To: design team
Subject: kick-off, beginner's quadcopter

Our toy retailers want a ready-to-fly toy quadcopter with propeller guards, for beginners of 14 and up who fly in living rooms and calm gardens. They will bump walls, land on carpet and fly until the battery is flat. We plan for 200,000 a year.

Targets:
- Ready to fly it weighs 95 g. It also lifts 10 g of add-ons under the belly, with full thrust of at least 1.4 times the loaded weight on a fresh battery.
- It flies for 7 minutes on one charge.
- It fits, assembled, into a gift box of 340 x 340 x 60 mm inside.
- It may touch a flat wall at 0.5 m/s without anything striking the propellers.
- Apart from the propellers, no moving part of the drive is within a finger's reach. Carpet fibre and dust must not stop it.
- The pilot can tell nose from tail at 20 m in dusk.
- The battery is changed without tools, and a worn motor with a screwdriver only, without soldering.

Given interfaces: the battery is the lithium polymer cell that our retailers already stock as a spare, 3.7 V, 500 mAh, 12.5 A, 25 x 42 x 7.5 mm, 14 g, with a keyed two-pin plug on 45 mm leads. The craft pairs with our present 2.4 GHz handset. Handset and charger are outside this project.

Cost: at most 8 US dollars ex works for the craft with its battery.

We are a toy moulder with a hand assembly line. A mould may have one sideways-moving core at most, and the line has screwdrivers and small hand presses but no glue stations.

Please come back with a layout, the main sizes and an honest list of what falls short.

The designer's answer:

**What 95 grams and one small cell allow**

The cell takes 14 g of the 95. My mass tally comes to about 113 g: shells and other body mouldings 44, motors 14, cell 14, guards 14, rotors with their gears and shafts 12, the rest 15. I size the lift for 113 g, or 1.11 N, which is 0.28 N per rotor.

Seven minutes on 80% of 500 mAh allows 3.4 A on average (0.4 Ah x 60 / 7). The other load cases are a blocked propeller, a wall at 0.5 m/s, and a user pulling on the battery plug.

**Large slow propellers need a gear stage**

For a given lift, current falls with propeller diameter and torque rises with it. A 130 mm propeller hovers at about 5,000 rpm on an ideal 0.82 W. At a figure of merit of 0.6 that is 1.4 W, or 2.6 mN m. The craft then draws an estimated 2.4 A.

Direct drive saves gears, shafts and bushes. The smallest propeller that still gives seven minutes is about 92 mm (130 x 2.4 / 3.4), and it needs 1.8 mN m. A 7 x 20 mm coreless motor gives 0.8 mN m at 1.2 A, so direct drive loses.

One spur stage of 9 and 54 teeth gives 0.8 x 6 x 0.9 = 4.3 mN m at the rotor, and 8.1 at the motor's 2.1 A peak. Full throttle at 6,600 rpm needs about 4.5, so it is for bursts. I expect 1.9 N of thrust from all four.

Brushless motors would last longer, but each needs six transistors and a driver where a brushed one needs a single MOSFET. The 8 dollar limit decides for brushed.

**Fitting four rotors and their guards into the box**

The shafts stand on a 140 mm square, which leaves 10 mm between neighbouring propeller tips. Diagonal pairs turn the same way, so their torques cancel.

Full rings at the guards' 85 mm radius would need the shafts about 173 mm apart. They would span about 346 mm, too wide for the box, and the extra rail alone weighs 12 g. I use an open arc of 107 degrees on each outer corner instead. Any flat wall meets a rail 21.5 mm before it meets a blade. Each guard is one PP moulding with three spokes of 3.2 mm, held by two pegs and a screw.

**Pods that are feet and gearboxes at once**

The body is an X in two ABS halves with 1 mm walls, parted 17 mm above the floor. Separate pods on tubes would add pieces and joints that the line cannot glue.

The gear lies at the bottom of the pod. An open stage on legs would be lighter, but it leaves the mesh to fingers and carpet. A sole of 0.9 mm, moulded with the lower shell, closes it. Three 1.8 mm slots under the gear's web let dust out.

The lower shell spends its one side core on the nose slots, so everything else in it draws up or down. It is fed by a pin gate under each foot.

**Holding a 0.4 module mesh in soft mouldings**

Motor and rotor shaft sit in one moulded PA6 carrier, so the 12.6 mm centre distance does not depend on how two shells meet. The carrier stands in three forks in the pod and is clamped by the upper shell.

Two bought bronze bushes, 1.5 x 4 x 2 mm, guide the shaft. Ball bearings would run with less play, but eight of them work against the cost limit. The acetal gear's hub bears on the lower bush and passes the lift into the carrier, and from there into the upper shell.

The shaft is 304 stainless wire, headed and rolled, with a 1.44 mm journal. At 800,000 a year this avoids turning and grinding. Its knurls hold gear and propeller by pressing alone, and a small screw across a groove is the propeller's safety. The nylon pinion is pressed on the plain motor shaft. The propellers are PP, in two hands.

**Battery below, board above, leads in the arms**

The cell lies in the belly on a hinged door with a moulded spring latch. Reaching it through the canopy would need no door, but would mean lifting the canopy at every change. Above the cell, an ABS cradle carries the flight board, holds the switch and nose lamps down, and grips the battery socket's leads by 0.4 mm each to keep a tug off the solder; a pull test must confirm the grip.

The FR4 board, 32 x 50 x 0.8 mm, carries the receiver, gyro, controller and four motor MOSFETs. Its aerial is a 31 mm wire, a quarter wave at 2.4 GHz. A blocked motor draws 3.7 V / 0.74 ohm = 5 A, so each has a resettable fuse that holds 1.75 A and trips at 3.5. A 10 A fuse guards the cell.

Motor leads run down inside the motor cap and along the hollow arm, pinched in notches in three ribs. No lead crosses a moving joint in flight. Red lamps mark the nose and front arms, green ones the rear arms.

**Assembly and repair**

Each drive is built aside: bushes and motor into the carrier, then the shaft with its gear from below. It is lowered into its pod. Lenses, lamps, switch, door, cradle and board follow, and all plugs on the board are joined while the shell is open. Then come upper shell, canopy, motor caps, guards and propellers. All 32 screws are 1.4 mm thread-forming ones, in three lengths.

The canopy comes off alone with two screws from below. A motor pulls out of its slit sleeve by hand and unplugs from the board. First, though, propellers, guards, caps, canopy and upper shell must come off, which is 26 screws. That is the price of closed arms.

**Check against the brief**

- Mass, 95 g: missed, at about 113 g by tally. The shells are the place to save. Yet even 0.7 mm walls throughout would save only about 44 x 0.3 = 13 g and be hard to fill, so before release the buyer must say whether 113 g is acceptable.
- Thrust, 1.4 times loaded weight with 10 g: to be tested. I expect 1.9 / 1.21 = 1.6 on a fresh cell. There is no mount, and the battery door's plate clears the floor by only 3.1 mm. Thicker add-ons need taller feet and a mount beside the door, so the buyer must say what they are.
- Flight time, 7 minutes: to be tested. Hovering gives 0.4 / 2.4 x 60 = 10 minutes unloaded. The controller must land the craft before the cell's protection board cuts off; that landing isn't in the model yet.
- Box, 340 x 340 x 60 mm: met, at 314 x 313 x 52 mm over the guards.
- Wall at 0.5 m/s: to be tested. I estimate that a guard with 2.8 mm spokes and a rail 5 mm further in would give 4 mm per newton. The craft would then weigh 109 g and push it in by 10.4 mm (speed x root of mass / stiffness), while a spoke would start only 10 mm from the blade. So the spokes are 3.2 mm and the rail 3.4 mm thick, and the rail stands 5 mm further out, which the box allows and which costs 4 g in all. With add-ons the push is about 10.4 x root of (123 / 109) x (2.8 / 3.2)² = 8.5 mm, or 9 with the longer spokes, against a gap of 12; a push test has to confirm the stiffness, and that the spokes stay clear of the blades as they bend upward. The motor's fuse covers a stall. Between the guards there are also gaps of 96 mm at nose and tail and 125 mm at the sides, where a chair leg can reach a blade; I have to ask the buyer whether longer rails should close them.
- Finger safety: met, since the sole's slots are 1.8 mm wide and the gap round the propeller's hub is 0.4 mm, against a 12 mm test finger.
- Fibre and dust: to be tested. The slots that let dust out can also let some in.
- Nose and tail at 20 m: to be tested.
- Battery without tools: met, by latch and plug; the socket hangs out over 30 mm on its leads.
- Motor with a screwdriver only: to be tested. Besides the 26 screws, the propellers must pull off their knurls by hand. The spare motor is sold with its pinion and plug fitted.
- Present cell and handset: the cell fits with 0.5 mm at each side and 0.8 mm above. I assumed a BT2.0 plug, to be checked against the stocked cell. Pairing is to be tested.
- Cost, 8 dollars: not costed; quotes are needed before release. Brushed motors, plain bushes, headed shafts and a single board serve it.
- Moulds and line: met, with one side core each in the moulds of the lower shell and the propellers, and no glue anywhere, provided that board, lamps and switch are bought with their sockets and leads soldered on.

design.py (build123d, millimetres) builds the pieces and their assembly, and ends with product, the parts list, where each made piece names the folder of its shop programs. Its other words: bodies: what moves as one, the first standing still; joins: how the copies of a body hold; joints: a tree, each at 0 in the pose drawn; after: joints that move first; holds_by: the pair that keeps a setting, or hand, or load; lifted: off the floor for this move; stops: copies that meet at the end of a range; couples: gears, screws, belts and cables; cables: drawn only; order: each copy with the way it comes from, and how far; show: about six seconds of the product at work; comes_out: pulls right out; limbs: a latch, tab or flap that bends as part of its piece; yearly: how many are made in a year; spec: the ratings, loads, sizes and flows of such a product; turn: leaves its place by turning; aside: pushed off its place meanwhile; drives: what moves each axis; tools: tool points with their payload; balances: it walks, flies, swims or balances. Part 1 of 2:

FILE: design.py
"""Toy quadcopter with four geared rotors and propeller guards."""

import functools
import math

from build123d import *


# The nose points to -y. A pod's own frame has its origin on the floor under the shaft, and x outward along the pod.
ROTOR_SPACING = 140
POD_ANGLE = 50  # a pod's axis against the craft's x
WALL = 1
DRAFT, LEAST_DRAFT = 1, 0.6
LEAD_IN, INNER_R = 0.3, 0.3
PLAY = 0.15  # between mouldings
SEAM_Z = 17
LIP_W, LIP_H, LIP_LEAN = 0.4, 0.7, 10  # stepped joint of the shells

# Thread-forming screws for plastics
SCREW_D, SCREW_HEAD_D, SCREW_HEAD_H = 1.4, 2.7, 1.16
PILOT_D, CLEAR_D, BOSS_D = 1.1, 1.6, 3.2
SHELL_SCREW, SHORT_SCREW, GUARD_SCREW = 5, 4, 13

# Arms
DECK_Z, DECK_LEAN, DECK_EDGE = 22.5, 7, 1.8
TRAY_Z, TRAY_LEAN, TRAY_EDGE = 12.5, 8, 2.5
POD_R = 13.8
OUTER_FLARE, OUTER_WAIST_X, OUTER_WAIST_R, OUTER_SWEEP = 23, -27, 35, 31  # the edge toward the nose or the tail
INNER_FLARE, INNER_WAIST_X, INNER_WAIST_R, INNER_SWEEP = 20, -19, 50, 49  # the edge toward the next arm
FORK_R = 17  # where a front and a rear arm meet
CROWN = [(-88, -3.6, 20, 31), (-73, -4, 16.4, 30.6), (-60, -4.2, 12.2, 29.6), (-48, -4.4, 8.2, 28), (-36, -4.4, 4.9, 26.2), (-26, -3.5, 3.5, 24.6), (-18, -2.2, 2.2, 23.2)]  # x, y from, y to, top
CROWN_FULLNESS = 0.9
ARM_SCREWS, ARM_PILOT_TOPS = [(-28, 0), (-58, 7.5)], (23.4, 25)
WELL_D, WELL_Z = 3, 14.5  # screw wells in the underside
COLLAR_H = 1.2  # a collar on each well takes the boss above it before the lip meets
ARM_RIBS, ARM_RIB_T, ARM_RIB_Z = [(-23, -1.8), (-34, 7), (-61, 3.4)], 0.9, 16.4  # x, and the y to which each reaches from the arm's inner side
MOTOR_LANE_Y, LANE_Z, LANE_PINCH = -3.9, 15, 0.1  # notches in the ribs hold the leads clear of bosses and seam
PORT_Y, PORT_L, PORT_Z = 17, 20, 14.5  # where the leads cross the tub's sides

# Cups under the pods
CUP_R, CUP_LEAN, CUP_EDGE = 13.5, 2, 1.3
BULGE_R, BULGE_BLEND = 7.6, 5
TIP_X, TIP_D, TIP_Z = 13.6, 5, 10  # boss for the guard's screw
SOLE_T, REST_D = 0.9, 3  # the sole shuts the gear stage off from the ground, and the rotor shaft rests on a pad in its middle
VENT_R, VENT_W, VENT_ARC, VENT_ANGLES = 7, 1.8, 58, (-95, 0, 95)  # slots under the gear's web, away from the mesh
LEDGE_Z, LEDGE_R, LEDGE_W, LEDGE_FORK_H = 8, 11.35, 3, 2.5  # three forked ribs that the carrier stands in; the gear passes between them

# Body
BODY_W, CHEEK_Y, CHEEK_T, BELLY_Z = 45, 36, 2.6, 3.5
BODY_LEAN, BODY_EDGE, BODY_CORNER = 1.5, 1.3, 1.9
NOSE_Y, NOSE_R, NOSE_RAKE, NOSE_LEAN, NOSE_EDGE = -46.5, 14, 38, 3, 5
TAIL_Y, TAIL_R, TAIL_RAKE, TAIL_EDGE = 44, 22, 31, 2.5
SLOTS, SLOT_PITCH, SLOT_W, SLOT_H, SLOT_Z = 8, 3.8, 1.8, 4.8, 9
FLOOR_Z = BELLY_Z + WALL
BRIDGES_Y, BRIDGE_W, BRIDGE_Z, BRIDGE_ROOT = (-24, 30), 3, 20.2, 4  # two ribbed bridges and a bar between them join the wings
PASSAGE_Y = (BRIDGES_Y[0] - BRIDGE_W / 2 - PLAY, BRIDGES_Y[1] + BRIDGE_W / 2 + PLAY)
SPRUE_D, SPRUE_Z, SPRUE_LEAN = 3.4, 30.5, 1.2  # the upper shell is fed through the bar; the stub of its sprue stays under the canopy

# Canopy
CANOPY_W, CANOPY_BEVEL = 42, 4.2
SPINE_W, SPINE_H = 2.8, 0.3
CANOPY = [(-50, 15.3, 3.5, 20.2), (-43, 20.5, 10.7, 20.1), (-35, 25.3, 19.2, 19.8), (-25, 29.8, 26.3, 19.2), (-12, 33.6, 31.6, 18.7), (4, 36, 34.6, 18.5),
          (18, 35.4, 34.1, 18.5), (29, 31.8, 28.6, 18.8), (37, 26, 19.6, 19.6), (46, 16.5, 6, 20)]  # y, ridge, shoulder, half width at the shoulder
CANOPY_SCREWS, CANOPY_WELL_D, CANOPY_WELL_Z = [(-11, -34), (11, 34.4)], 3.4, 16  # driven up deep wells in the belly, so that the canopy comes off alone
CANOPY_BOSS_D, CANOPY_PILOT_TOPS = 2.9, (22.8, 25.3)  # short bosses, cored up to the roof

# Gear stage
MODULE, PINION_TEETH, GEAR_TEETH = 0.4, 9, 54
PRESSURE_ANGLE, TOOTH_SHIFT = 20, 0.3
BACKLASH, TOOTH_SINK = 0.12, 0.05  # both come off the large gear, so that the mesh bears 0.1 either way on its centres
RATIO = GEAR_TEETH / PINION_TEETH
MOTOR_X = -MODULE * (PINION_TEETH + GEAR_TEETH) / 2
GEAR_Z, GEAR_W, GEAR_RIM_D, GEAR_HUB_D, GEAR_BORE = 2.6, 2.4, 17.8, 3.6, 1.5
GEAR_HOLES, GEAR_HOLE_D, GEAR_HOLE_R = 6, 4.4, 5.6
PINION_Z, PINION_W = 1.9, 3.6
PINION_BORE, PINION_BORE_R = 0.9, 0.15  # square: its flats crush on the motor's plain shaft and flow into the corners, so that the hub is hardly stretched

# Coreless motor 7 x 20
MOTOR_D, MOTOR_L, MOTOR_Z = 7, 20, 6.6
MOTOR_SHAFT_D, MOTOR_SHAFT_L, MOTOR_NOSE_D, MOTOR_NOSE_H, MOTOR_RECESS = 1, 5, 2.5, 0.5, 0.4
MOTOR_RIM, ARMATURE_L, ARMATURE_PLAY, MOTOR_SHAFT_EDGE = 0.5, 17, 0.03, 0.1

# Rotor shaft and its bushes
BUSH_BORE, BUSH_D, BUSH_H, BUSH_EDGE = 1.5, 4, 2, 0.15  # plain bush 1.5 x 4 x 2
BUSH_Z = (7.1, 22)
BUSH_PROUD, BUSH_GRIP, SEAT_MOUTH = 0.1, 0.08, 0.2
SHAFT_WIRE, SHAFT_D, SHAFT_L, SHAFT_HEAD_D, SHAFT_HEAD_H, SHAFT_POINT = 1.5, 1.44, 40, 2.6, 0.7, 0.2
KNURL_TIGHT = 0.02  # both straight knurls are drawn at their mean diameter, this much over their bores; their crests bite 0.05 deeper
GEAR_KNURL_L, TIP_KNURL_L, STEP_L = 4, 5.4, 0.2  # the tip is thinner, so that its knurl passes through the bushes
GROOVE_Z, GROOVE_D, GROOVE_W = 35, 1.16, 0.7  # the knurl drives and holds the propeller; its screw lies across this rolled groove as a safety, whichever way the shaft is turned
END_FLOAT, THRUST_GAP, REST_GAP = 0.5, 0.05, 0.25  # under the propeller's hub, over the gear's, and under the shaft's head
GEAR_HUB_L = BUSH_Z[0] - GEAR_Z - THRUST_GAP

# Motor carrier
TOWER_D, TOWER_BORE = 6.1, 3.2
TOWER_Z = (BUSH_Z[0] + BUSH_PROUD, BUSH_Z[1] + BUSH_H - BUSH_PROUD)
SLEEVE_D, SLEEVE_Z, SLEEVE_GRIP, PINION_HOLE = 8.8, MOTOR_Z + MOTOR_L / 2, 0.1, 5.2
SLEEVE_TAPER, SLIT_W, SLIT_ANGLE, WEB_Z = 5, 1.2, 135, 12
POST_R, POST_ANGLE, POST_D, POST_CORE = 6.6, 141, 3.3, 1.6
WING_T, TOE_R, TOE_H = 1, 12.05, 3
WINGS = [(0, 8), (POST_ANGLE, 11.2), (-POST_ANGLE, 11.2)]  # angle, radius

# Motor cap
CAP_R, CAP_Z, CAP_LEAN, CAP_EDGE, CAP_HOLE = 7.2, 25.4, 10, 0.7, 6.8
DOME_X, DOME_R, DOME_Z = -13.8, 7.7, 29.3
CAP_RIBS, CAP_RIB_PITCH, CAP_RIB_D = 4, 2, 1.2
PAD_D = 1.6  # two pads keep the motor in mesh

# Guard
ROD_D, RAIL_D, BEAD_D = 3.2, 3.4, 4.6
SPOKE_ANGLE, RAIL_ANGLE = 48, 53.5
SPOKE_FLAT, SPOKE_BENDS, SPOKE_END = 46.5, ((60, 25), (22, 55)), 4  # straight to this radius, two bends (radius, angle), a straight end
KNUCKLE_W, KNUCKLE_DEPTH, KNUCKLE_H, KNUCKLE_TOP = 3.6, 1.9, 7.5, 0.9
ROOT_R, ROOT_W, ROOT_H, ROOT_ANGLE, EYE_D = 10, 3.4, 3.6, 62, 4.4
PEG_D, PEG_L = 2, 2.2
SPOKE_Z = DECK_Z + ROOT_H / 2

# Propeller
HUB_D, HUB_TOP, HUB_EDGE = 6.4, 46, 2.2
HUB_Z = BUSH_Z[1] + BUSH_H + END_FLOAT
HUB_BORE, HUB_SEAT_D, HUB_MOUTH_D, HUB_MOUTH_L = 1.65, 1.3, 3.6, 7
COTTER_X, COTTER_Y = (GROOVE_D + SCREW_D) / 2, 2.3  # where the head of the hub's screw seats
BLADE_Z, BLADE_CAMBER = 42.5, 0.04
BLADE = [(1.5, 4.4, 0, 2.6, 1.6), (5, 6.4, 18, 2.2, 1.1), (10, 10.6, 26, 1.5, 0.9), (17, 14.4, 24, 1.1, 0.8), (27, 15.6, 19, 1, 0.7), (40, 13.8, 14, 1, 0.6),
         (53, 11.4, 11, 0.9, 0.6), (60, 9.8, 10, 0.9, 0.6), (63.5, 7.6, 9, 0.9, 0.6), (65, 4.4, 9, 0.8, 0.6)]  # radius, chord, pitch angle, thickness, edge
BLADE_ANGLES = (30, 38, -50, 20)

# Cell, bay and door
CELL_W, CELL_L, CELL_T, CELL_Y, CELL_ROOM, CELL_SWELL = 25, 42, 7.5, -4, 0.5, 0.8  # pouch cell 752540
BAY_W, BAY_Z = CELL_W + 2 * CELL_ROOM, FLOOR_Z + CELL_T + CELL_SWELL
BAY_FRONT, BAY_STOP, BAY_END = CELL_Y - CELL_L / 2 - CELL_ROOM, CELL_Y + CELL_L / 2 + CELL_ROOM, 30
WINDOW_W, YOKE_W, STOP_X = 21, 5.2, 9.8
CRADLE_WALL, CRADLE_END, CRADLE_SCREW_X, TONGUE_W = 1.1, 28.2, 17.4, 4
CRADLE_ARCHES, ARCH_H = [(-21, -2), (2, 14), (BAY_STOP + CRADLE_WALL, 2 * BAY_END)], 6.5  # y from, y to; the last gives the battery leads the body's whole width
CRADLE_RIBS_Y, RIB_L, RIB_H = (-23, 16.5), 4, 1.6
CLEAT_X, CLEAT_T, CLEAT_Z, CLEAT_SLOT, BAR_Z = 2.3, 1.6, (11.5, 16.6), 1.3, 16  # the cleat squeezes each lead of the battery socket by 0.4
DOOR_T, DOOR_GAP, DOOR_SWING = 1.4, 0.2, 180  # it folds flat against the belly
DOOR_Z = FLOOR_Z - DOOR_T
DOOR_STOP_W, DOOR_STOP_L = 6, 1.7
HINGE_Y, HINGE_D, HINGE_PIN_L = -28, 2.1, 2.4
HINGE_Z = (BELLY_Z + DOOR_Z) / 2
HINGE_R, TROUGH_R = FLOOR_Z - HINGE_Z, HINGE_D / 2 + PLAY
LATCH_W, LATCH_T, LATCH_GAP, LATCH_SWING = 11, 1.8, 2, 9  # the finger tab, which stops on the door's end
HAIRPIN_T, BOW_GAP, BOW_Z = 1, 1.8, 13.9  # its spring; legs and bow share the bending
LATCH_Y, LATCH_PLAY = BAY_END + LATCH_GAP + LATCH_T, 0.2
BARB_W, LATCH_BARB, LATCH_RAMP = 2.3, 0.9, 3
NAIL_W, NAIL_L, NAIL_T = 5, 0.9, 0.8  # a lip between the barbs, to lift the door by
SCOOP_W, SCOOP_Z = 12, 5.6  # the latch ends flush with the belly, in a scoop for the finger
CATCH_Z = SCOOP_Z + WALL + LATCH_PLAY

# Slide switch 8.5 x 3.7
SWITCH_AT, SWITCH_L, SWITCH_W, SWITCH_H, SWITCH_PITCH, SWITCH_PIN_L = (-CRADLE_SCREW_X, 8), 8.5, 3.7, 3.5, 2.5, 3.2
LEVER_L, LEVER_W, LEVER_H, SWITCH_TRAVEL = 2, 1.5, 2, 2
SWITCH_FRAME_T, SWITCH_FOOT, SWITCH_PIN, LEVER_ROOT, LEVER_PLAY = 0.2, 0.8, (0.6, 0.4), 1, 0.05
POCKET_H, KEEPER_PITCH, KEEPER_T = 2, 7.8, 1.2  # two ribs of the cradle hold it in its pocket

# Lamps: LED 3
LED_D, LED_L, LED_FLANGE_D, LED_FLANGE_H, LED_LEG, LED_LEG_L, LED_PITCH = 3, 5.16, 3.8, 1, 0.5, 4, 2.5
NOSE_LED_X, NOSE_LED_Y = 1.5 * SLOT_PITCH, -38
ARM_LED_X, ARM_LED_Z = -47.4, 15.9
LENS_X, LENS_Y, LENS_L, LENS_W, LENS_WALL, LENS_PROUD = -44, 1.4, 12, 5.6, 1.2, 0.3
SADDLE_T, FINGER_D, FINGER_X = 1.2, 2, 2.4  # a finger from above holds each lamp in its saddle

# Flight board and its plugs
BOARD_W, BOARD_L, BOARD_T, BOARD_CORNER = 32, 50, 0.8, 3
BOARD_Y, BOARD_Z = 3, 17
BOARD_HOLES = [(sx * (BOARD_W / 2 - BOARD_CORNER), sy * (BOARD_L / 2 - BOARD_CORNER)) for sx in (-1, 1) for sy in (-1, 1)]
BOARD_POSTS = [(x, y + BOARD_Y) for x, y in BOARD_HOLES]
SOCKET_W, SOCKET_H, SOCKET_BACK, SOCKET_FRONT, SOCKET_WALL, SOCKET_DEPTH = 4.25, 3.5, 1.05, 4.45, 0.5, 3.4  # Molex PicoBlade 53048
SOCKET_PITCH, SOCKET_PIN, SOCKET_HOLE, PIN_L, PLUG_GRIP, KEY_W = 1.25, 0.3, 0.5, 2.3, 1.2, 0.8
PLUG_TIGHT = 0.03
POWER_L, POWER_W, POWER_H, POWER_DEPTH = 5.6, 3.6, 7, 4.8  # BT2.0 cell plug
POWER_PITCH, POWER_HOLE, POWER_GRIP = 2, 1.2, 5
POWER_AT, PAD_PITCH, LEAD_Z = (8.4, 20.6), 3.2, 14.3  # where the battery socket's leads are soldered into the board, and their height in the cleat
POWER_PADS = [(POWER_AT[0], POWER_AT[1] + side * PAD_PITCH / 2) for side in (-1, 1)]
PAIR_Y, PAIR_Z = 26.3, FLOOR_Z + POWER_L / 2  # socket and plug lie across the door, behind the cell
LOOP_AT, LOOP_R = (15, 24.9), 5.1  # the slack of their leads lies in a loop at each side of the bay
MOTOR_WIRE, LAMP_WIRE, CELL_WIRE = 0.8, 0.6, 1.7  # the motors' is AWG 26 in thin FEP, the cell's AWG 22 in silicone
MOTOR_SOCKET_Y, LAMP_SOCKET_Y, NOSE_SOCKET_X, SWITCH_SOCKET_X = 8.5, 14.5, 4.5, -4.5
AERIAL_AT, AERIAL_HOLE, AERIAL_L = (0, -22.2), 0.7, 31

UP = (Align.CENTER, Align.CENTER, Align.MIN)
DOWN = (Align.CENTER, Align.CENTER, Align.MAX)
CORNERS = [(-1, -1), (1, -1), (1, 1), (-1, 1)]
CORNER_NAMES = ["front left", "front right", "rear right", "rear left"]
SENSES = [-1, 1, -1, 1]  # -1 turns clockwise from above
POD_TURNS = [180 + POD_ANGLE, -POD_ANGLE, POD_ANGLE, 180 - POD_ANGLE]
PODS = [Location((sx * ROTOR_SPACING / 2, sy * ROTOR_SPACING / 2, 0), (0, 0, turn)) for (sx, sy), turn in zip(CORNERS, POD_TURNS)]
POD = PODS[2]

# Sockets on the board as (x, y, turn): four motors, four arm lamps, two nose lamps, the switch. Unturned, a mouth faces -y.
SOCKETS = [(sx * (BOARD_W / 2 - SOCKET_FRONT), sy * y - BOARD_Y, sx * 90) for y in (MOTOR_SOCKET_Y, LAMP_SOCKET_Y) for sx, sy in CORNERS]
SOCKETS += [(sx * NOSE_SOCKET_X, SOCKET_FRONT - BOARD_L / 2, 0) for sx in (-1, 1)] + [(SWITCH_SOCKET_X, BOARD_L / 2 - SOCKET_FRONT, 180)]


def sin(angle):
    return math.sin(math.radians(angle))


def cos(angle):
    return math.cos(math.radians(angle))


def tan(angle):
    return math.tan(math.radians(angle))


def polar(radius, angle):
    return radius * cos(angle), radius * sin(angle)


def level(z):
    return Plane.XY.offset(z)


def on_arm(x, y, z=0, corner=(1, 1)):
    """A point of the rear right pod's frame, mirrored to the given corner."""
    p = (POD * Pos(x, y, z)).position
    return corner[0] * p.X, corner[1] * p.Y, p.Z


def on_arms(x, y, z=0):
    """That place on all four arms, each turned as its pod."""
    return [Location(on_arm(x, y, z, corner), (0, 0, turn)) for corner, turn in zip(CORNERS, POD_TURNS)]


def four(shape):
    """A feature of the rear right arm, with its mirror images on the other three."""
    left = shape.mirror(Plane.YZ)
    return [shape, left, shape.mirror(Plane.XZ), left.mirror(Plane.XZ)]


# ---------------------------------------------------------------- drafted features

def dish(plan, z0, z1, lean=DRAFT, edge=0):
    """A plan at z0, drawn up or down to z1 with sides that lean in, and its far edge rounded."""
    with BuildPart() as body:
        with BuildSketch(level(z0)):
            add(plan)
        extrude(amount=abs(z1 - z0), dir=(0, 0, z1 - z0))
        draft(body.faces().filter_by(lambda f: abs(f.normal_at().Z) < 0.5), Plane((0, 0, z0), z_dir=(0, 0, z1 - z0)), lean)
        if edge:
            fillet(body.faces().sort_by(Axis.Z)[-1 if z1 > z0 else 0].edges(), edge)
    return body.part


def post(d, z0, z1, lean=DRAFT, mouth=0):
    """A round post or hole, d across at z0, that narrows toward z1; mouth is a lead-in at z0."""
    way = math.copysign(1, z1 - z0)
    start = [(d / 2 + mouth, z0), (d / 2, z0 + way * mouth)] if mouth else [(d / 2, z0)]
    with BuildPart() as round_post:
        with BuildSketch(Plane.XZ):
            with BuildLine():
                Polyline((0, z0), *start, (d / 2 - abs(z1 - z0) * tan(lean), z1), (0, z1), close=True)
            make_face()
        revolve()
    return round_post.part


def pilot(z0, z1):
    """A cored hole for a thread-forming screw that enters at z0."""
    return post(PILOT_D, z0, z1, LEAST_DRAFT, LEAD_IN)


def collar(d, z, boss):
    """A ring on a screw well's top, with a lead-in for the boss that stands in it."""
    with BuildPart() as ring:
        add(post(d, z, z + COLLAR_H, LEAST_DRAFT))
        add(post(boss + PLAY, z + COLLAR_H, z, LEAST_DRAFT, LEAD_IN), mode=Mode.SUBTRACT)
    return ring.part


def block(x0, x1, y0, y1, z0, z1, lean=LEAST_DRAFT):
    """A rib, wall or pocket that has these sizes at z0 and narrows toward z1."""
    with BuildSketch() as plan:
        with Locations(((x0 + x1) / 2, (y0 + y1) / 2)):
            Rectangle(abs(x1 - x0), abs(y1 - y0))
    return dish(plan.sketch, z0, z1, lean)


def notch_plan(y, z, top, width):
    """A notch, open upward, for leads that lie at (y, z); its mouth is flared."""
    with BuildSketch() as plan:
        with Locations((y, 0)):
            half = [(width / 2, z - width / 2), (width / 2, top - 2 * LEAD_IN), (width / 2 + LEAD_IN, top)]
            Polygon(*half, *[(-u, v) for u, v in reversed(half)], align=None)
        fillet(plan.vertices().group_by(Axis.Y)[0], LEAD_IN)
    return plan.sketch


def led_seat(floor):
    """Saddle and back stop for a lamp that points along +x, with the back of its flange at the origin."""
    half = LED_D / 2 + WALL + PLAY
    with BuildPart() as seat:
        add(block(LED_FLANGE_H + PLAY, LED_FLANGE_H + PLAY + SADDLE_T, -half, half, floor, LED_D / 4))
        with BuildSketch(Plane.YZ):
            Circle(LED_D / 2)
            Trapezoid(LED_D + 2 * LEAD_IN, LED_D / 2, 90 - math.degrees(math.atan(2 * LEAD_IN / LED_D)), rotation=180, align=(Align.CENTER, Align.MAX))
        extrude(amount=LED_L, mode=Mode.SUBTRACT)
        add(block(-PLAY - SADDLE_T, -PLAY, -half, half, floor, -LED_LEG / 2))  # both legs lie on it
    return seat.part


# ---------------------------------------------------------------- outer forms; with an inset, the room inside them

@functools.cache
def cross_plan(inset=0):
    """The four arms and pods at the seam."""
    outer = on_arm(OUTER_WAIST_X, POD_R / cos(OUTER_FLARE) + OUTER_WAIST_X * tan(OUTER_FLARE))[:2]
    inner = on_arm(INNER_WAIST_X, -POD_R / cos(INNER_FLARE) - INNER_WAIST_X * tan(INNER_FLARE))[:2]
    end = (0, outer[1] - outer[0] * tan(OUTER_SWEEP))
    fork = (inner[0] - inner[1] / tan(INNER_SWEEP), 0)
    pod = [on_arm(*polar(POD_R, a))[:2] for a in (90 + OUTER_FLARE, 0, -90 - INNER_FLARE)]
    with BuildSketch() as plan:
        with BuildLine():
            Polyline(end, outer, pod[0])
            ThreePointArc(*pod)
            Polyline(pod[2], inner, fork)
            mirror(about=Plane.XZ)
            mirror(about=Plane.YZ)
        make_face()
        for place, radius in ((outer, OUTER_WAIST_R), (inner, INNER_WAIST_R), (fork, FORK_R), (end, FORK_R)):
            fillet([v for v in plan.vertices() if math.dist((abs(v.X), abs(v.Y)), place) < 0.01], radius)
        if inset:
            offset(amount=-inset)
    return plan.sketch


@functools.cache
def crown(inset=0):
    """The raised back of the rear right arm, which tapers to the motor cap."""
    foot = DECK_Z - WALL / 4 - 2 * inset
    with BuildPart() as back:
        for x, y0, y1, top in CROWN:
            middle, half, handle = (y0 + y1) / 2, (y1 - y0) / 2 - inset, foot + (top - inset - foot) * 4 / 3
            with BuildSketch(Plane.YZ.offset(x)):
                with BuildLine():
                    Bezier((middle - half, foot), (middle - CROWN_FULLNESS * half, handle), (middle + CROWN_FULLNESS * half, handle), (middle + half, foot))
                    Line((middle + half, foot), (middle - half, foot))
                make_face()
        loft()
    return back.part.moved(POD)


@functools.cache
def cup_plan(inset=0):
    """A round for the gear, blended into a smaller one for the motor."""
    big, small = CUP_R + BULGE_BLEND, BULGE_R + BULGE_BLEND
    waist = math.degrees(math.acos((big**2 + MOTOR_X**2 - small**2) / (2 * big * MOTOR_X)))
    on_gear, blend = Vector(polar(CUP_R - inset, waist)), Vector(polar(big, waist))
    on_motor = blend + (Vector(MOTOR_X, 0) - blend) * (BULGE_BLEND + inset) / small
    with BuildSketch() as plan:
        with BuildLine():
            ThreePointArc((on_gear.X, -on_gear.Y), (CUP_R - inset, 0), on_gear)
            ThreePointArc(on_motor, (MOTOR_X - BULGE_R + inset, 0), (on_motor.X, -on_motor.Y))
            mirror(RadiusArc(on_gear, on_motor, BULGE_BLEND + inset), about=Plane.XZ)
        make_face()
    return plan.sketch


@functools.cache
def prow_plan(inset=0):
    """The pointed nose and the blunt tail, as wide as the canopy."""
    half = CANOPY_W / 2 - inset
    nose = NOSE_Y + inset - (NOSE_R - inset) * (1 / cos(NOSE_RAKE) - 1)
    tail = TAIL_Y - inset + (TAIL_R - inset) * (1 / cos(TAIL_RAKE) - 1)
    front, rear = nose + half * tan(NOSE_RAKE), tail - half * tan(TAIL_RAKE)
    with BuildSketch() as plan:
        Polygon((0, nose), (half, front), (half, rear), (0, tail), (-half, rear), (-half, front), align=None)
        fillet(plan.vertices().sort_by(Axis.Y)[0], NOSE_R - inset)
        fillet(plan.vertices().sort_by(Axis.Y)[-1], TAIL_R - inset)
    return plan.sketch


@functools.cache
def hull_form(inset=0):
    """The middle of the lower shell: a tub with two cheeks, the round chin and the tail between them, and the scoop under the tail."""
    with BuildSketch() as tub:
        RectangleRounded(BODY_W - 2 * inset, 2 * (CHEEK_Y - CHEEK_T * inset / WALL), BODY_CORNER - inset)
    with BuildPart() as hull:
        add(dish(prow_plan(inset), SEAM_Z, BELLY_Z + inset, NOSE_LEAN))
        for way, edge in ((-1, NOSE_EDGE), (1, TAIL_EDGE)):
            fillet([e for e in hull.faces().sort_by(Axis.Z)[0].edges() if way * e.center().Y > BAY_END], edge - inset)
        add(dish(tub.sketch, SEAM_Z, BELLY_Z + inset, BODY_LEAN, BODY_EDGE - inset))
        add(block(-SCOOP_W / 2 - inset, SCOOP_W / 2 + inset, BAY_END + DOOR_GAP + WALL - inset, 2 * TAIL_Y, BELLY_Z, SCOOP_Z + inset, DRAFT), mode=Mode.SUBTRACT)
    return hull.part


@functools.cache
def tray_form(inset=0):
    """The undersides of the arms, with the cups and their soles."""
    with BuildPart() as trays:
        add(dish(cross_plan(inset), SEAM_Z, TRAY_Z + inset, TRAY_LEAN, TRAY_EDGE - inset))
        with Locations(*PODS):
            add(dish(cup_plan(inset), SEAM_Z, SOLE_T * inset / WALL, CUP_LEAN, CUP_EDGE - inset))
    return trays.part


@functools.cache
def wing_form(inset=0):
    """The tops of the arms: a left and a right wing, with the canopy's well between them."""
    half = CANOPY_W / 2 + PLAY + inset
    with BuildPart() as wings:
        add(dish(cross_plan(inset), SEAM_Z, DECK_Z - inset, DECK_LEAN, DECK_EDGE - inset))
        add(four(crown(inset)))
        add(block(-half, half, 2 * NOSE_Y, 2 * TAIL_Y, SEAM_Z, HUB_TOP, -DRAFT), mode=Mode.SUBTRACT)
    return wings.part


@functools.cache
def canopy_form(inset=0):
    """A crowned roof with a spine and bevelled shoulders, trimmed to the nose and the tail."""
    with BuildPart() as form:
        for k, (y, ridge, shoulder, half) in enumerate(CANOPY):
            before, after = CANOPY[max(k - 1, 0)], CANOPY[min(k + 1, len(CANOPY) - 1)]
            slope = [(after[i] - before[i]) / (after[0] - before[0]) for i in (1, 2)]
            ridge, shoulder = ridge - inset * math.hypot(1, slope[0]), shoulder - inset * math.hypot(1, slope[1], 2 * (ridge - shoulder) / half)
            side, half = CANOPY_W / 2 + WALL - inset / 2, half - inset / 2
            with BuildSketch(Plane.XZ.offset(-y)):
                with BuildLine():
                    Bezier((-half, shoulder), (-half / 2, ridge), (-SPINE_W / 2, ridge))
                    Polyline((-SPINE_W / 2, ridge), (SPINE_H - SPINE_W / 2, ridge + SPINE_H), (SPINE_W / 2 - SPINE_H, ridge + SPINE_H), (SPINE_W / 2, ridge))
                    Bezier((SPINE_W / 2, ridge), (half / 2, ridge), (half, shoulder))
                    Polyline((half, shoulder), (side, shoulder - CANOPY_BEVEL), (side, -SEAM_Z), (-side, -SEAM_Z), (-side, shoulder - CANOPY_BEVEL), (-half, shoulder))
                make_face()
        loft()
        add(dish(prow_plan(inset), SEAM_Z - inset, HUB_TOP), mode=Mode.INTERSECT)
    return form.part


@functools.cache
def cap_plans(inset=0):
    """The low neck round the hub, and the dome over the motor."""
    with BuildSketch() as neck:
        with Locations((MOTOR_X / 2, 0)):
            SlotCenterToCenter(-MOTOR_X, 2 * (CAP_R - inset))
    with BuildSketch() as dome:
        with Locations((DOME_X, 0)):
            Circle(DOME_R - inset)
    return neck.sketch, dome.sketch


@functools.cache
def cap_form(inset=0):
    with BuildPart() as form:
        for plan, top in zip(cap_plans(inset), (CAP_Z, DOME_Z)):
            add(dish(plan, DECK_Z, top - inset, CAP_LEAN, max(CAP_EDGE - inset, INNER_R)))
    return form.part


def seam_lip(play=0):
    """The inner part of the wall, which stands up from the lower shell into the upper one; its outer face leans, as a lead-in."""
    with BuildPart() as lip:
        add(dish(cross_plan(WALL - LIP_W - play), SEAM_Z, SEAM_Z + LIP_H + play, LIP_LEAN))
        with BuildSketch(level(SEAM_Z)):
            add(cross_plan(WALL + 3 * play))
            Rectangle(BODY_W + 2 * (WALL - play), ROTOR_SPACING)
            with Locations(*on_arms(TIP_X, 0)):
                Circle(TIP_D / 2 + WALL / 2 - play)
        extrude(amount=2 * LIP_H, dir=(0, 0, 1), mode=Mode.SUBTRACT)
    return lip.part


def arm_ribs():
    """Cross ribs in the rear right arm. Each has a notch that pinches the motor's leads, and the last another for the lamp's."""
    notches = [(x, MOTOR_LANE_Y, MOTOR_WIRE) for x, _ in ARM_RIBS] + [(ARM_RIBS[-1][0], LENS_Y, LAMP_WIRE)]
    with BuildPart() as ribs:
        for x, y in ARM_RIBS:
            add(block(x - ARM_RIB_T / 2, x + ARM_RIB_T / 2, -POD_R, y, TRAY_Z + WALL, ARM_RIB_Z))
        for x, y, d in notches:
            with BuildSketch(Plane.YZ.offset(x)):
                add(notch_plan(y, LANE_Z, ARM_RIB_Z, 2 * d - LANE_PINCH))
            extrude(amount=ARM_RIB_T, both=True, mode=Mode.SUBTRACT)
    return ribs.part.moved(POD)


def nose_slots():
    """The row of slots, drawn toward the front."""
    with BuildPart() as slots:
        with BuildSketch(Plane.XZ.offset(-NOSE_Y)):
            with Locations((0, SLOT_Z)):
                with GridLocations(SLOT_PITCH, 0, SLOTS, 1):
                    RectangleRounded(SLOT_W, SLOT_H, LEAD_IN)
        extrude(amount=NOSE_Y + CHEEK_Y - CHEEK_T + WALL / 2)
    return slots.part.solids()


def ledge():
    """A rib on a cup's wall, with a flared fork for one toe of the carrier."""
    top, slot = LEDGE_Z + LEDGE_FORK_H, (WING_T + PLAY) / 2
    with BuildPart() as rib:
        add(block(LEDGE_R, POD_R + WALL, -LEDGE_W / 2, LEDGE_W / 2, SOLE_T, top))
        with BuildSketch(Plane.YZ.offset(LEDGE_R)):
            half = [(slot, LEDGE_Z), (slot, top - 2 * LEAD_IN), (slot + PLAY, top)]
            Polygon(*half, *[(-y, z) for y, z in reversed(half)], align=None)
        extrude(amount=TOE_R + PLAY / 2 - LEDGE_R, both=True, mode=Mode.SUBTRACT)
    return rib.part


def sole_vents():
    """Three curved slots, through which dust leaves a cup."""
    with BuildPart() as vents:
        with BuildSketch():
            with BuildLine(mode=Mode.PRIVATE):
                arcs = [CenterArc((0, 0), VENT_R, angle - VENT_ARC / 2, VENT_ARC) for angle in VENT_ANGLES]
            for arc in arcs:
                SlotArc(arc, VENT_W)
        extrude(amount=SOLE_T, dir=(0, 0, 1))
    return vents.part


def lens_plan(grow=0):
    with BuildSketch() as plan:
        SlotOverall(LENS_L + 2 * grow, LENS_W + 2 * grow)
    return plan.sketch


NOSE_LEDS = [Location((sx * NOSE_LED_X, NOSE_LED_Y, SLOT_Z), (0, 0, -90)) for sx in (-1, 1)]


# ---------------------------------------------------------------- shells

def make_lower_shell():
    with BuildPart() as arm_room:
        add(tray_form(WALL))
        add(hull_form(), mode=Mode.SUBTRACT)  # the tub's sides run on through the arms' roots
        with Locations(*[place for at in ARM_SCREWS for place in on_arms(*at)]):
            add(post(WELL_D + 2 * WALL, TRAY_Z, WELL_Z + WALL), mode=Mode.SUBTRACT)
        with Locations(*PODS):
            with Locations((TIP_X, 0)):
                add(post(2 * SCREW_D, SEAM_Z, LEDGE_Z, -LEAST_DRAFT), mode=Mode.SUBTRACT)
            add(post(REST_D, SOLE_T, GEAR_Z - SHAFT_HEAD_H - REST_GAP, 10 * DRAFT), mode=Mode.SUBTRACT)
            with Locations(*[Rot(0, 0, angle) for angle, _ in WINGS]):
                add(ledge(), mode=Mode.SUBTRACT)
        add(four(arm_ribs()), mode=Mode.SUBTRACT)
    with BuildPart() as shell:
        add([tray_form(), hull_form()])
        with Locations(*on_arms(TIP_X, 0)):
            add(post(TIP_D, SEAM_Z, TIP_Z))
        add([arm_room.part, hull_form(WALL)], mode=Mode.SUBTRACT)
        add(seam_lip())
        add(nose_slots(), mode=Mode.SUBTRACT)
        with Locations(*[(sx * BODY_W / 2, sy * PORT_Y) for sx, sy in CORNERS]):
            add(block(-2 * WALL, 2 * WALL, -PORT_L / 2, PORT_L / 2, SEAM_Z, PORT_Z, 10 * DRAFT), mode=Mode.SUBTRACT)
        with Locations(*PODS):
            add(sole_vents(), mode=Mode.SUBTRACT)
            with Locations((TIP_X, 0)):
                add(pilot(SEAM_Z, TIP_Z + WALL), mode=Mode.SUBTRACT)
        with Locations(*[place for at in ARM_SCREWS for place in on_arms(*at)]):
            add(collar(WELL_D + 2 * WALL - PLAY, WELL_Z + WALL, BOSS_D))
            add([post(WELL_D, TRAY_Z, WELL_Z), post(CLEAR_D, WELL_Z, SEAM_Z, 0)], mode=Mode.SUBTRACT)
        with Locations(*on_arms(LENS_X, LENS_Y)):
            add(dish(lens_plan(PLAY / 2), TRAY_Z, TRAY_Z + WALL, -DRAFT), mode=Mode.SUBTRACT)
        with Locations(*CANOPY_SCREWS):
            add([post(CANOPY_WELL_D + 2 * SOLE_T, FLOOR_Z, CANOPY_WELL_Z + WALL, LEAST_DRAFT), collar(CANOPY_BOSS_D + 2 * SOLE_T, CANOPY_WELL_Z + WALL, CANOPY_BOSS_D)])
            add([post(CANOPY_WELL_D, BELLY_Z, CANOPY_WELL_Z, LEAST_DRAFT), post(CLEAR_D, CANOPY_WELL_Z, SEAM_Z, 0)], mode=Mode.SUBTRACT)
        with Locations(*NOSE_LEDS):
            add(led_seat(FLOOR_Z - SLOT_Z))
        for side in (-1, 1):  # bosses and ribs for the cradle, and troughs for the door's pins
            with Locations((side * CRADLE_SCREW_X, 0)):
                add(post(BOSS_D + LEAD_IN, FLOOR_Z, BAY_Z))
                add(pilot(BAY_Z, FLOOR_Z + 2 * WALL), mode=Mode.SUBTRACT)
            x = BAY_W / 2 + CRADLE_WALL + PLAY / 2
            for y in CRADLE_RIBS_Y:
                add(block(side * x, side * (x + WALL), y - RIB_L / 2, y + RIB_L / 2, FLOOR_Z, FLOOR_Z + RIB_H))
            with BuildSketch(Plane.YZ.offset(side * BAY_W / 2)):
                with Locations((HINGE_Y, HINGE_Z)):
                    Circle(TROUGH_R + WALL)
                with Locations((HINGE_Y, BELLY_Z)):
                    Rectangle(2 * (TROUGH_R + WALL), BELLY_Z - HINGE_Z, align=(Align.CENTER, Align.MAX))
                    Rectangle(BAY_W, BAY_W, align=(Align.CENTER, Align.MIN), mode=Mode.SUBTRACT)
            extrude(amount=side * (HINGE_PIN_L + WALL))
        with BuildSketch(Plane.YZ):
            with Locations((HINGE_Y, HINGE_Z)):
                Circle(TROUGH_R)
                Rectangle(2 * TROUGH_R, HINGE_R, align=(Align.CENTER, Align.MIN))
        extrude(amount=BAY_W / 2 + HINGE_PIN_L, both=True, mode=Mode.SUBTRACT)
        with Locations(Location((*SWITCH_AT, FLOOR_Z), (0, 0, 90))):  # pocket for the switch
            add(block(-SWITCH_L / 2 - WALL, SWITCH_L / 2 + WALL, -SWITCH_W / 2 - WALL, SWITCH_W / 2 + WALL, 0, POCKET_H))
            add(block(-(SWITCH_L + PLAY) / 2, (SWITCH_L + PLAY) / 2, -(SWITCH_W + PLAY) / 2, (SWITCH_W + PLAY) / 2, 0, POCKET_H, -DRAFT), mode=Mode.SUBTRACT)
        with BuildSketch(level(BELLY_Z)):  # openings for the door, its latch and the switch's lever
            with Locations((0, HINGE_Y - HINGE_R - DOOR_GAP)):
                Rectangle(BAY_W, BAY_END - HINGE_Y + HINGE_R + 2 * DOOR_GAP, align=(Align.CENTER, Align.MIN))
            with Locations(SWITCH_AT):
                Rectangle(LEVER_W + WALL, LEVER_L + SWITCH_TRAVEL + WALL)
        extrude(amount=WALL, mode=Mode.SUBTRACT)
        add(block(-SCOOP_W / 2, SCOOP_W / 2, BAY_END, LATCH_Y + DOOR_GAP, BELLY_Z, SCOOP_Z + WALL, 0), mode=Mode.SUBTRACT)
    return shell.part


def make_upper_shell():
    end_wall = CANOPY_W / 2 + PLAY + WALL
    ribs_y = [y + math.copysign(BRIDGE_W - WALL, y) / 2 for y in BRIDGES_Y]
    spans = [(0, BRIDGE_W), *[(y, WALL) for y in ribs_y]]  # the bar, and the rib under each bridge's outer edge
    with BuildPart() as room:
        add(wing_form(WALL))
        for at in ARM_SCREWS:
            with Locations(*on_arms(*at)):
                add(post(BOSS_D, SEAM_Z, HUB_TOP, -LEAST_DRAFT), mode=Mode.SUBTRACT)
        with Locations(*on_arms(TIP_X, 0)):
            add(post(BOSS_D + LEAD_IN, SEAM_Z, DECK_Z, -LEAST_DRAFT), mode=Mode.SUBTRACT)
        with Locations(*on_arms(ARM_LED_X + FINGER_X, LENS_Y)):  # a finger holds each lamp and its lens down
            add(post(FINGER_D, ARM_LED_Z + LED_D / 2, HUB_TOP, -LEAST_DRAFT), mode=Mode.SUBTRACT)
        add(block(-end_wall - PLAY, end_wall + PLAY, *ribs_y, SEAM_Z, DECK_Z - WALL, DRAFT))  # passage for the wires
        for y, width in spans:  # each runs on into the wings, up to their roofs
            add(block(-end_wall - BRIDGE_ROOT, end_wall + BRIDGE_ROOT, y - width / 2, y + width / 2, SPRUE_Z, BRIDGE_Z), mode=Mode.SUBTRACT)
    with BuildPart() as shell:
        add(wing_form())
        with Locations(*on_arms(TIP_X, 0)):
            add(post(TIP_D, SEAM_Z, DECK_Z))
        with BuildSketch(level(DECK_Z - WALL)):
            with Locations(*[(0, y) for y in BRIDGES_Y]):
                Rectangle(2 * end_wall, BRIDGE_W)
            Rectangle(2 * end_wall, BRIDGE_W)
            Circle(SPRUE_D / 2 + LEAD_IN)
        extrude(amount=WALL)
        for y, width in spans:
            add(block(-end_wall, end_wall, y - width / 2, y + width / 2, DECK_Z - WALL, BRIDGE_Z))
        add(post(SPRUE_D, DECK_Z, SPRUE_Z, SPRUE_LEAN))
        add(room.part, mode=Mode.SUBTRACT)
        add(seam_lip(PLAY), mode=Mode.SUBTRACT)
        for at, top in zip(ARM_SCREWS, ARM_PILOT_TOPS):
            with Locations(*on_arms(*at)):
                add(post(BOSS_D, SEAM_Z, WELL_Z + WALL, LEAST_DRAFT))
                add(pilot(WELL_Z + WALL, top), mode=Mode.SUBTRACT)
        with Locations(*PODS):  # the cap's seat, the opening under it, and the guard's holes
            add(dish(cap_plans(-PLAY)[1], DECK_Z, DOME_Z, -DRAFT), mode=Mode.SUBTRACT)
            for plan in cap_plans(WALL):
                add(dish(plan, DECK_Z, DECK_Z - 2 * WALL), mode=Mode.SUBTRACT)
            with Locations(polar(ROOT_R, ROOT_ANGLE), polar(ROOT_R, -ROOT_ANGLE)):
                add(post(PEG_D + PLAY, DECK_Z, DECK_Z - PEG_L, 0, LEAD_IN), mode=Mode.SUBTRACT)
            with Locations((TIP_X, 0)):
                add(post(CLEAR_D + PLAY, DECK_Z, SEAM_Z, LEAST_DRAFT), mode=Mode.SUBTRACT)
    return shell.part


def make_canopy():
    with BuildPart() as room:
        add(canopy_form(WALL))
        with Locations(*CANOPY_SCREWS):
            add(post(CANOPY_BOSS_D, SEAM_Z, HUB_TOP, -LEAST_DRAFT), mode=Mode.SUBTRACT)
    with BuildPart() as canopy:
        add(canopy_form())
        add(room.part, mode=Mode.SUBTRACT)
        for at, top in zip(CANOPY_SCREWS, CANOPY_PILOT_TOPS):
            with Locations(at):
                add(pilot(SEAM_Z, top), mode=Mode.SUBTRACT)
        add(block(-BODY_W, BODY_W, *PASSAGE_Y, SEAM_Z, DECK_Z + PLAY, LEAST_DRAFT), mode=Mode.SUBTRACT)  # it straddles the bridges
    return canopy.part


def make_motor_cap():
    with BuildPart() as cap:
        add(cap_form())
        with Locations((-(CAP_RIBS - 1) * CAP_RIB_PITCH / 2, 0)):
            with GridLocations(CAP_RIB_PITCH, 2 * CAP_R - CAP_RIB_D / 2, CAP_RIBS, 2):
                add(post(CAP_RIB_D, DECK_Z, CAP_Z - CAP_EDGE, DRAFT))
        add(cap_form(WALL), mode=Mode.SUBTRACT)
        with Locations((MOTOR_X, 0)):
            with GridLocations(0, MOTOR_D - PAD_D / 2, 1, 2):
                add(post(PAD_D, DOME_Z - WALL, MOTOR_Z + MOTOR_L))
        add(post(CAP_HOLE, CAP_Z, DECK_Z), mode=Mode.SUBTRACT)
        with Locations(polar(POST_R, POST_ANGLE), polar(POST_R, -POST_ANGLE)):
            add(post(CLEAR_D, CAP_Z, CAP_Z - WALL, 0), mode=Mode.SUBTRACT)
    return cap.part


# ---------------------------------------------------------------- battery bay

def make_battery_cradle():
    half, front, top = BAY_W / 2, HINGE_Y - HINGE_D, BAY_Z + WALL
    bars_y = (BAY_STOP, CRADLE_END - WALL)
    over_lamps = [tuple((place * Pos(FINGER_X, 0)).position)[:2] for place in NOSE_LEDS]
    keepers_y, keeper_x = [SWITCH_AT[1] + side * KEEPER_PITCH / 2 for side in (-1, 1)], SWITCH_AT[0] - WALL
    with BuildPart() as cradle:
        with BuildSketch(level(BAY_Z)):  # ceiling, with two windows over the cell and one over the plug
            with Locations((0, front)):
                Rectangle(BAY_W + 2 * CRADLE_WALL, CRADLE_END - front, align=(Align.CENTER, Align.MIN))
            with Locations((0, BAY_FRONT - WALL)):
                Rectangle(BAY_W, BAY_W, align=(Align.CENTER, Align.MAX), mode=Mode.SUBTRACT)
                Rectangle(TONGUE_W, BAY_FRONT - WALL - over_lamps[0][1], align=(Align.CENTER, Align.MAX))
            with Locations((0, over_lamps[0][1])):
                SlotCenterToCenter(2 * NOSE_LED_X, FINGER_D + LEAD_IN)
            RectangleRounded(2 * CRADLE_SCREW_X + BOSS_D + 2 * WALL, YOKE_W + 2 * WALL, WALL)
            with Locations(*[(keeper_x, y) for y in keepers_y]):
                Rectangle(-half - keeper_x, KEEPER_T, align=(Align.MIN, Align.CENTER))
            with Locations(*BOARD_POSTS):
                Circle(BOSS_D / 2 + LEAD_IN)
            for y0, y1 in ((BAY_FRONT + WALL, -YOKE_W / 2), (YOKE_W / 2, bars_y[0]), (bars_y[0] + WALL, bars_y[1])):
                with Locations((0, (y0 + y1) / 2)):
                    RectangleRounded(WINDOW_W, y1 - y0, WALL, mode=Mode.SUBTRACT)
            with Locations((CLEAT_X, bars_y[0])):
                Rectangle(CLEAT_T, CRADLE_END - bars_y[0], align=(Align.CENTER, Align.MIN))
            with GridLocations(2 * CRADLE_SCREW_X, 0, 2, 1):
                Circle(CLEAR_D / 2, mode=Mode.SUBTRACT)
        extrude(amount=WALL)
        for side in (-1, 1):
            add(block(side * half, side * (half + CRADLE_WALL), front, CRADLE_END, BAY_Z, FLOOR_Z))
        for y0, y1 in CRADLE_ARCHES:
            add(block(-BAY_W, BAY_W, y0, y1, FLOOR_Z, FLOOR_Z + ARCH_H, 5 * DRAFT), mode=Mode.SUBTRACT)
        for side in (-1, 1):  # these stop the cell
            add(block(side * STOP_X, side * (half + WALL / 2), BAY_STOP, BAY_STOP + CRADLE_WALL, BAY_Z, FLOOR_Z + LEAD_IN))
        add(block(-half - WALL / 2, half + WALL / 2, BAY_FRONT - WALL, BAY_FRONT, BAY_Z, FLOOR_Z + CELL_T / 2))
        for y in bars_y:  # two bars carry the cleat
            add(block(-WINDOW_W / 2 - WALL, WINDOW_W / 2 + WALL, y, y + WALL, top, BAR_Z))
        for z0, z1 in zip((BAY_Z, top), CLEAT_Z):
            add(block(CLEAT_X - CLEAT_T / 2, CLEAT_X + CLEAT_T / 2, bars_y[0] + WALL / 2, bars_y[1] + WALL / 2, z0, z1))
        with BuildSketch(Plane.YZ.offset(CLEAT_X)):
            for _, y in POWER_PADS:
                add(notch_plan(y + BOARD_Y, LEAD_Z, CLEAT_Z[1], CLEAT_SLOT))
        extrude(amount=CLEAT_T, both=True, mode=Mode.SUBTRACT)
        for y in keepers_y:  # two ribs hold the switch down, and two fingers the nose lamps
            add(block(keeper_x, -half, y - KEEPER_T / 2, y + KEEPER_T / 2, BAY_Z, FLOOR_Z + SWITCH_H))
        with Locations(*over_lamps):
            add(post(FINGER_D, BAY_Z, SLOT_Z + LED_D / 2))
        with Locations(*BOARD_POSTS):
            add(post(BOSS_D + LEAD_IN, top, BOARD_Z))
            add(pilot(BOARD_Z, top - WALL / 2), mode=Mode.SUBTRACT)
    return cradle.part


def make_battery_door():
    half = BAY_W / 2 - DOOR_GAP
    inner, bow, shoulder = BAY_END - HAIRPIN_T, BAY_END + (BOW_Z - FLOOR_Z) * tan(LEAST_DRAFT), LATCH_T - HAIRPIN_T
    with BuildPart() as door:
        with BuildSketch(Plane.YZ):  # plate and knuckle
            with Locations((HINGE_Y, HINGE_Z)):
                Circle(HINGE_R)
            with Locations((HINGE_Y, DOOR_Z)):
                Rectangle(BAY_END - HINGE_Y, DOOR_T, align=Align.MIN)
        extrude(amount=half, both=True)
        with BuildSketch(Plane.YZ):
            with Locations((HINGE_Y, HINGE_Z)):
                Circle(HINGE_D / 2)
        extrude(amount=half + HINGE_PIN_L, both=True)
        with BuildSketch(Plane.YZ):  # a hairpin spring, whose outer leg ends in the finger tab
            with BuildLine():
                Polyline((bow - HAIRPIN_T, BOW_Z), (inner, FLOOR_Z), (BAY_END, FLOOR_Z), (bow, BOW_Z))
                Polyline((bow + BOW_GAP, BOW_Z), (LATCH_Y - LATCH_T, CATCH_Z), (LATCH_Y - LATCH_T + PLAY / 2, BELLY_Z), (LATCH_Y, BELLY_Z), (LATCH_Y, CATCH_Z),
                         (LATCH_Y - shoulder, CATCH_Z + shoulder), (bow + BOW_GAP + HAIRPIN_T, BOW_Z))
                for y0, y1 in ((bow - HAIRPIN_T, bow + BOW_GAP + HAIRPIN_T), (bow, bow + BOW_GAP)):
                    SagittaArc((y0, BOW_Z), (y1, BOW_Z), (y1 - y0) / 2)
            make_face()
        extrude(amount=LATCH_W / 2, both=True)
        add(block(-NAIL_W / 2, NAIL_W / 2, LATCH_Y - LATCH_T / 2, LATCH_Y + NAIL_L, BELLY_Z, BELLY_Z + NAIL_T, 0))
        for side in (-1, 1):  # two barbs catch over the scoop's roof, and two toes stop it on the belly
            with BuildSketch(Plane.YZ.offset(side * LATCH_W / 2)):
                Polygon((LATCH_Y - LATCH_T / 2, CATCH_Z), (LATCH_Y + LATCH_BARB, CATCH_Z), (LATCH_Y + LATCH_BARB, CATCH_Z + LEAD_IN), (LATCH_Y - LATCH_T / 2, CATCH_Z + LEAD_IN + LATCH_RAMP), align=None)
            extrude(amount=-side * BARB_W)
            add(block(side * (half - DOOR_STOP_W), side * half, BAY_END - DOOR_STOP_L, BAY_END + DOOR_STOP_L, BELLY_Z, BELLY_Z - WALL, 0))
        add(block(-half - HINGE_PIN_L, half + HINGE_PIN_L, 2 * HINGE_Y, BAY_STOP, 0, SEAM_Z, 0)
            + block(-half, half, BAY_STOP, 2 * LATCH_Y, 0, FLOOR_Z, 0) + block(-LATCH_W / 2, LATCH_W / 2, BAY_STOP, 2 * LATCH_Y, FLOOR_Z, SEAM_Z, DRAFT), mode=Mode.INTERSECT)
    return door.part


# ---------------------------------------------------------------- drive

def sleeve_slit():
    """It runs down to the motor's seat, so that the sleeve springs round the can and lets it go by hand."""
    return block(0, SLEEVE_D / 2 + WALL / 2, -SLIT_W / 2, SLIT_W / 2, SLEEVE_Z, MOTOR_Z).moved(Location((MOTOR_X, 0), SLIT_ANGLE))

def make_motor_carrier():
    middle = sum(TOWER_Z) / 2
    with BuildPart() as carrier:
        add([post(TOWER_D, LEDGE_Z, z, LEAST_DRAFT) for z in TOWER_Z])
        with Locations((MOTOR_X, 0)):
            add([post(SLEEVE_D, LEDGE_Z, z, LEAST_DRAFT) for z in (MOTOR_Z - WALL, SLEEVE_Z)])
        for x, y in ((0, 0), polar(POST_R, POST_ANGLE), polar(POST_R, -POST_ANGLE)):  # webs tie the sleeve to the tower and to both posts
            with Locations(Location((MOTOR_X, 0), math.degrees(math.atan2(y, x - MOTOR_X)))):
                add(block(0, math.hypot(x - MOTOR_X, y), -WING_T / 2, WING_T / 2, LEDGE_Z, WEB_Z))
        for angle, radius in WINGS:  # three wings stand under the deck, with their toes in the cup's forks
            with Locations(Rot(0, 0, angle)):
                add([block(0, r, -WING_T / 2, WING_T / 2, LEDGE_Z, z) for r, z in ((radius, DECK_Z - WALL), (TOE_R, LEDGE_Z + TOE_H))])
        with Locations(polar(POST_R, POST_ANGLE), polar(POST_R, -POST_ANGLE)):  # posts for the cap
            add(post(POST_D, LEDGE_Z, CAP_Z - WALL, LEAST_DRAFT))
            add(pilot(CAP_Z - WALL, CAP_Z - SHELL_SCREW - WALL), mode=Mode.SUBTRACT)
            add(post(POST_CORE, LEDGE_Z, CAP_Z - SHELL_SCREW - 3 * WALL, LEAST_DRAFT), mode=Mode.SUBTRACT)
        for end, seat in zip(TOWER_Z, (BUSH_Z[0] + BUSH_H, BUSH_Z[1])):
            add([post(BUSH_D - BUSH_GRIP, end, seat, 0, SEAT_MOUTH), post(TOWER_BORE, seat, middle, LEAST_DRAFT)], mode=Mode.SUBTRACT)
        with Locations((MOTOR_X, 0)):
            add(post(MOTOR_D - SLEEVE_GRIP, SLEEVE_Z, MOTOR_Z, 0, LEAD_IN), mode=Mode.SUBTRACT)
            add(post(MOTOR_D - SLEEVE_GRIP, SLEEVE_Z - SLEEVE_TAPER, SLEEVE_Z, -LEAST_DRAFT), mode=Mode.SUBTRACT)
            add(post(PINION_HOLE, MOTOR_Z, 0), mode=Mode.SUBTRACT)
        add(sleeve_slit(), mode=Mode.SUBTRACT)
    return carrier.part


def gear_plan(teeth, shift, backlash=0, sink=0):
    """Involute teeth, the first on +x; sink comes off the radii of tip and root."""
    pitch = MODULE * teeth / 2
    base, tip, root = pitch * cos(PRESSURE_ANGLE), pitch + MODULE * (1 + shift) - sink, pitch - MODULE * (1.25 - shift) - sink
    thickness = MODULE * (math.pi / 2 + 2 * shift * tan(PRESSURE_ANGLE)) - backlash

    def involute(radius):
        angle = math.acos(min(base / radius, 1))
        return math.tan(angle) - angle

    start = max(base, root)
    radii = [start + (tip - start) * k / 4 for k in range(5)]
    flank = [(r, math.degrees(thickness / (2 * pitch) + involute(pitch) - involute(r))) for r in radii]
    step, foot = 360 / teeth, flank[0][1]
    with BuildSketch() as plan:
        with BuildLine():
            for a in (step * k for k in range(teeth)):
                for side in (-1, 1):
                    Spline(*[polar(r, a + side * half) for r, half in flank])
                    if root < start:
                        Line(polar(root, a + side * foot), polar(start, a + side * foot))
                ThreePointArc(polar(tip, a - flank[-1][1]), polar(tip, a), polar(tip, a + flank[-1][1]))
                ThreePointArc(polar(root, a + foot), polar(root, a + step / 2), polar(root, a + step - foot))
        make_face()
    return plan.sketch


def make_gear():
    web = (GEAR_W - WALL) / 2
    with BuildPart() as gear:
        with BuildSketch():
            add(gear_plan(GEAR_TEETH, -TOOTH_SHIFT, BACKLASH, TOOTH_SINK))
        extrude(amount=GEAR_W, dir=(0, 0, 1))
        add([post(GEAR_RIM_D, 0, web, 3 * DRAFT), post(GEAR_RIM_D, GEAR_W, GEAR_W - web, 3 * DRAFT)], mode=Mode.SUBTRACT)
        add([post(GEAR_HUB_D, web, 0, LEAST_DRAFT), post(GEAR_HUB_D, web, GEAR_HUB_L, LEAST_DRAFT)])
        fillet([edge for z in (web, GEAR_W - web) for face in gear.faces().filter_by(Plane.XY) if abs(face.center().Z - z) < 0.01 for edge in face.edges()], INNER_R)
        with PolarLocations(GEAR_HOLE_R, GEAR_HOLES):
            Hole(GEAR_HOLE_D / 2)
        add(post(GEAR_BORE, 0, GEAR_HUB_L, 0, LEAD_IN), mode=Mode.SUBTRACT)
    return gear.part


def make_pinion():
    with BuildPart() as pinion:
        with BuildSketch():
            add(gear_plan(PINION_TEETH, TOOTH_SHIFT))
            RectangleRounded(PINION_BORE, PINION_BORE, PINION_BORE_R, mode=Mode.SUBTRACT)
        extrude(amount=PINION_W, dir=(0, 0, 1))
        add(post(PINION_BORE + 2 * LEAD_IN, PINION_W, PINION_W - 2 * LEAD_IN, 45), mode=Mode.SUBTRACT)
    return pinion.part


def shaft_steps():
    """The shank as (radius, z), from the head up: the gear's knurl, the journal, and the propeller's knurl."""
    gear, tip, shoulder = (GEAR_BORE + KNURL_TIGHT) / 2, (HUB_SEAT_D + KNURL_TIGHT) / 2, SHAFT_L - TIP_KNURL_L - STEP_L
    return [(gear, 0), (gear, GEAR_KNURL_L), (SHAFT_D / 2, GEAR_KNURL_L + STEP_L), (SHAFT_D / 2, shoulder - STEP_L), (tip, shoulder),
            (tip, SHAFT_L - SHAFT_POINT), (tip - SHAFT_POINT, SHAFT_L), (0, SHAFT_L)]


def make_rotor_shaft():
    """The gear sits on the head; the propeller is pushed on until the tip bottoms in its hub."""
    with BuildPart() as shaft:
        with BuildSketch(Plane.XZ):
            with BuildLine():
                Polyline((0, -SHAFT_HEAD_H), (SHAFT_HEAD_D / 2, -SHAFT_HEAD_H), (SHAFT_HEAD_D / 2, 0), *shaft_steps(), close=True)
            make_face()
            with Locations((GROOVE_D / 2, GROOVE_Z - GEAR_Z)):
                Rectangle(SHAFT_D, GROOVE_W, align=(Align.MIN, Align.CENTER), mode=Mode.SUBTRACT)
        revolve()
        fillet(shaft.edges().filter_by(GeomType.CIRCLE).sort_by(Axis.Z)[0], SHAFT_POINT)
    return shaft.part


def make_bush():
    with BuildPart() as bush:
        Cylinder(BUSH_D / 2, BUSH_H, align=UP)
        Hole(BUSH_BORE / 2)
        chamfer(bush.edges().filter_by(GeomType.CIRCLE), BUSH_EDGE)
    return bush.part


def blade_section(chord, pitch):
    """Trailing edge, the handle of the camber line, and leading edge, as (y, z)."""
    y, z = polar(chord / 2, pitch)
    return (-y, BLADE_Z - z), (0, BLADE_Z + 2 * BLADE_CAMBER * chord * bool(pitch)), (y, BLADE_Z + z)


def cotter_seat(sense):
    """The seat of the hub's screw, with z along the screw and outward."""
    return Location((sense * COTTER_X, COTTER_Y, GROOVE_Z), (-90, 0, 0))


def make_propeller_ccw():
    with BuildPart() as blade:
        for radius, chord, pitch, thick, edge in BLADE:
            (y0, z0), (y1, z1), (y2, z2) = blade_section(chord, pitch)
            with BuildSketch(Plane.YZ.offset(radius)):
                with BuildLine():
                    for side in (1, -1):
                        Bezier((y0, z0 + side * edge / 2), (y1, z1 + side * (thick - edge / 2)), (y2, z2 + side * edge / 2))
                    for side, y, z in ((-1, y0, z0), (1, y2, z2)):  # blunt, rounded edges
                        ThreePointArc((y, z - edge / 2), (y + side * edge / 4, z), (y, z + edge / 2))
                make_face()
        loft()
    with BuildPart() as propeller:
        add(post(HUB_D, BLADE_Z, HUB_TOP, LEAST_DRAFT))
        fillet(propeller.edges().sort_by(Axis.Z)[-1], HUB_EDGE)
        add(post(HUB_D, BLADE_Z, HUB_Z, LEAST_DRAFT))
        with PolarLocations(0, 2):
            add(blade.part)
        add(post(HUB_MOUTH_D, HUB_Z, HUB_Z + HUB_MOUTH_L), mode=Mode.SUBTRACT)
        tip = GEAR_Z + SHAFT_L
        add(post(HUB_BORE, HUB_Z + HUB_MOUTH_L, tip - TIP_KNURL_L, LEAST_DRAFT, 2 * LEAD_IN), mode=Mode.SUBTRACT)
        add(post(HUB_SEAT_D, tip - TIP_KNURL_L, tip, 0, LEAD_IN / 3), mode=Mode.SUBTRACT)
        with Locations(cotter_seat(1)):
            add([post(WELL_D, 0, HUB_D, -DRAFT), post(PILOT_D, 0, -HUB_D, 0, LEAD_IN)], mode=Mode.SUBTRACT)
    return propeller.part


def make_propeller_cw():
    with BuildPart() as propeller:
        add(make_propeller_ccw())
        mirror(about=Plane.YZ, mode=Mode.REPLACE)
    return propeller.part


# ---------------------------------------------------------------- guard and lens

def spoke_path():
    """The middle line of a spoke as (radius, z): its start, the start, middle and end of each bend, and the rail."""
    points, heading = [(ROOT_R, SPOKE_Z), (SPOKE_FLAT, SPOKE_Z)], 0
    for radius, angle in SPOKE_BENDS:
        r, z = points[-1]
        points += [(r + radius * (sin(heading + a) - sin(heading)), z + radius * (cos(heading) - cos(heading + a))) for a in (angle / 2, angle)]
        heading += angle
    return points + [(points[-1][0] + SPOKE_END * cos(heading), points[-1][1] + SPOKE_END * sin(heading))]


RAIL_R, RAIL_Z = spoke_path()[-1]
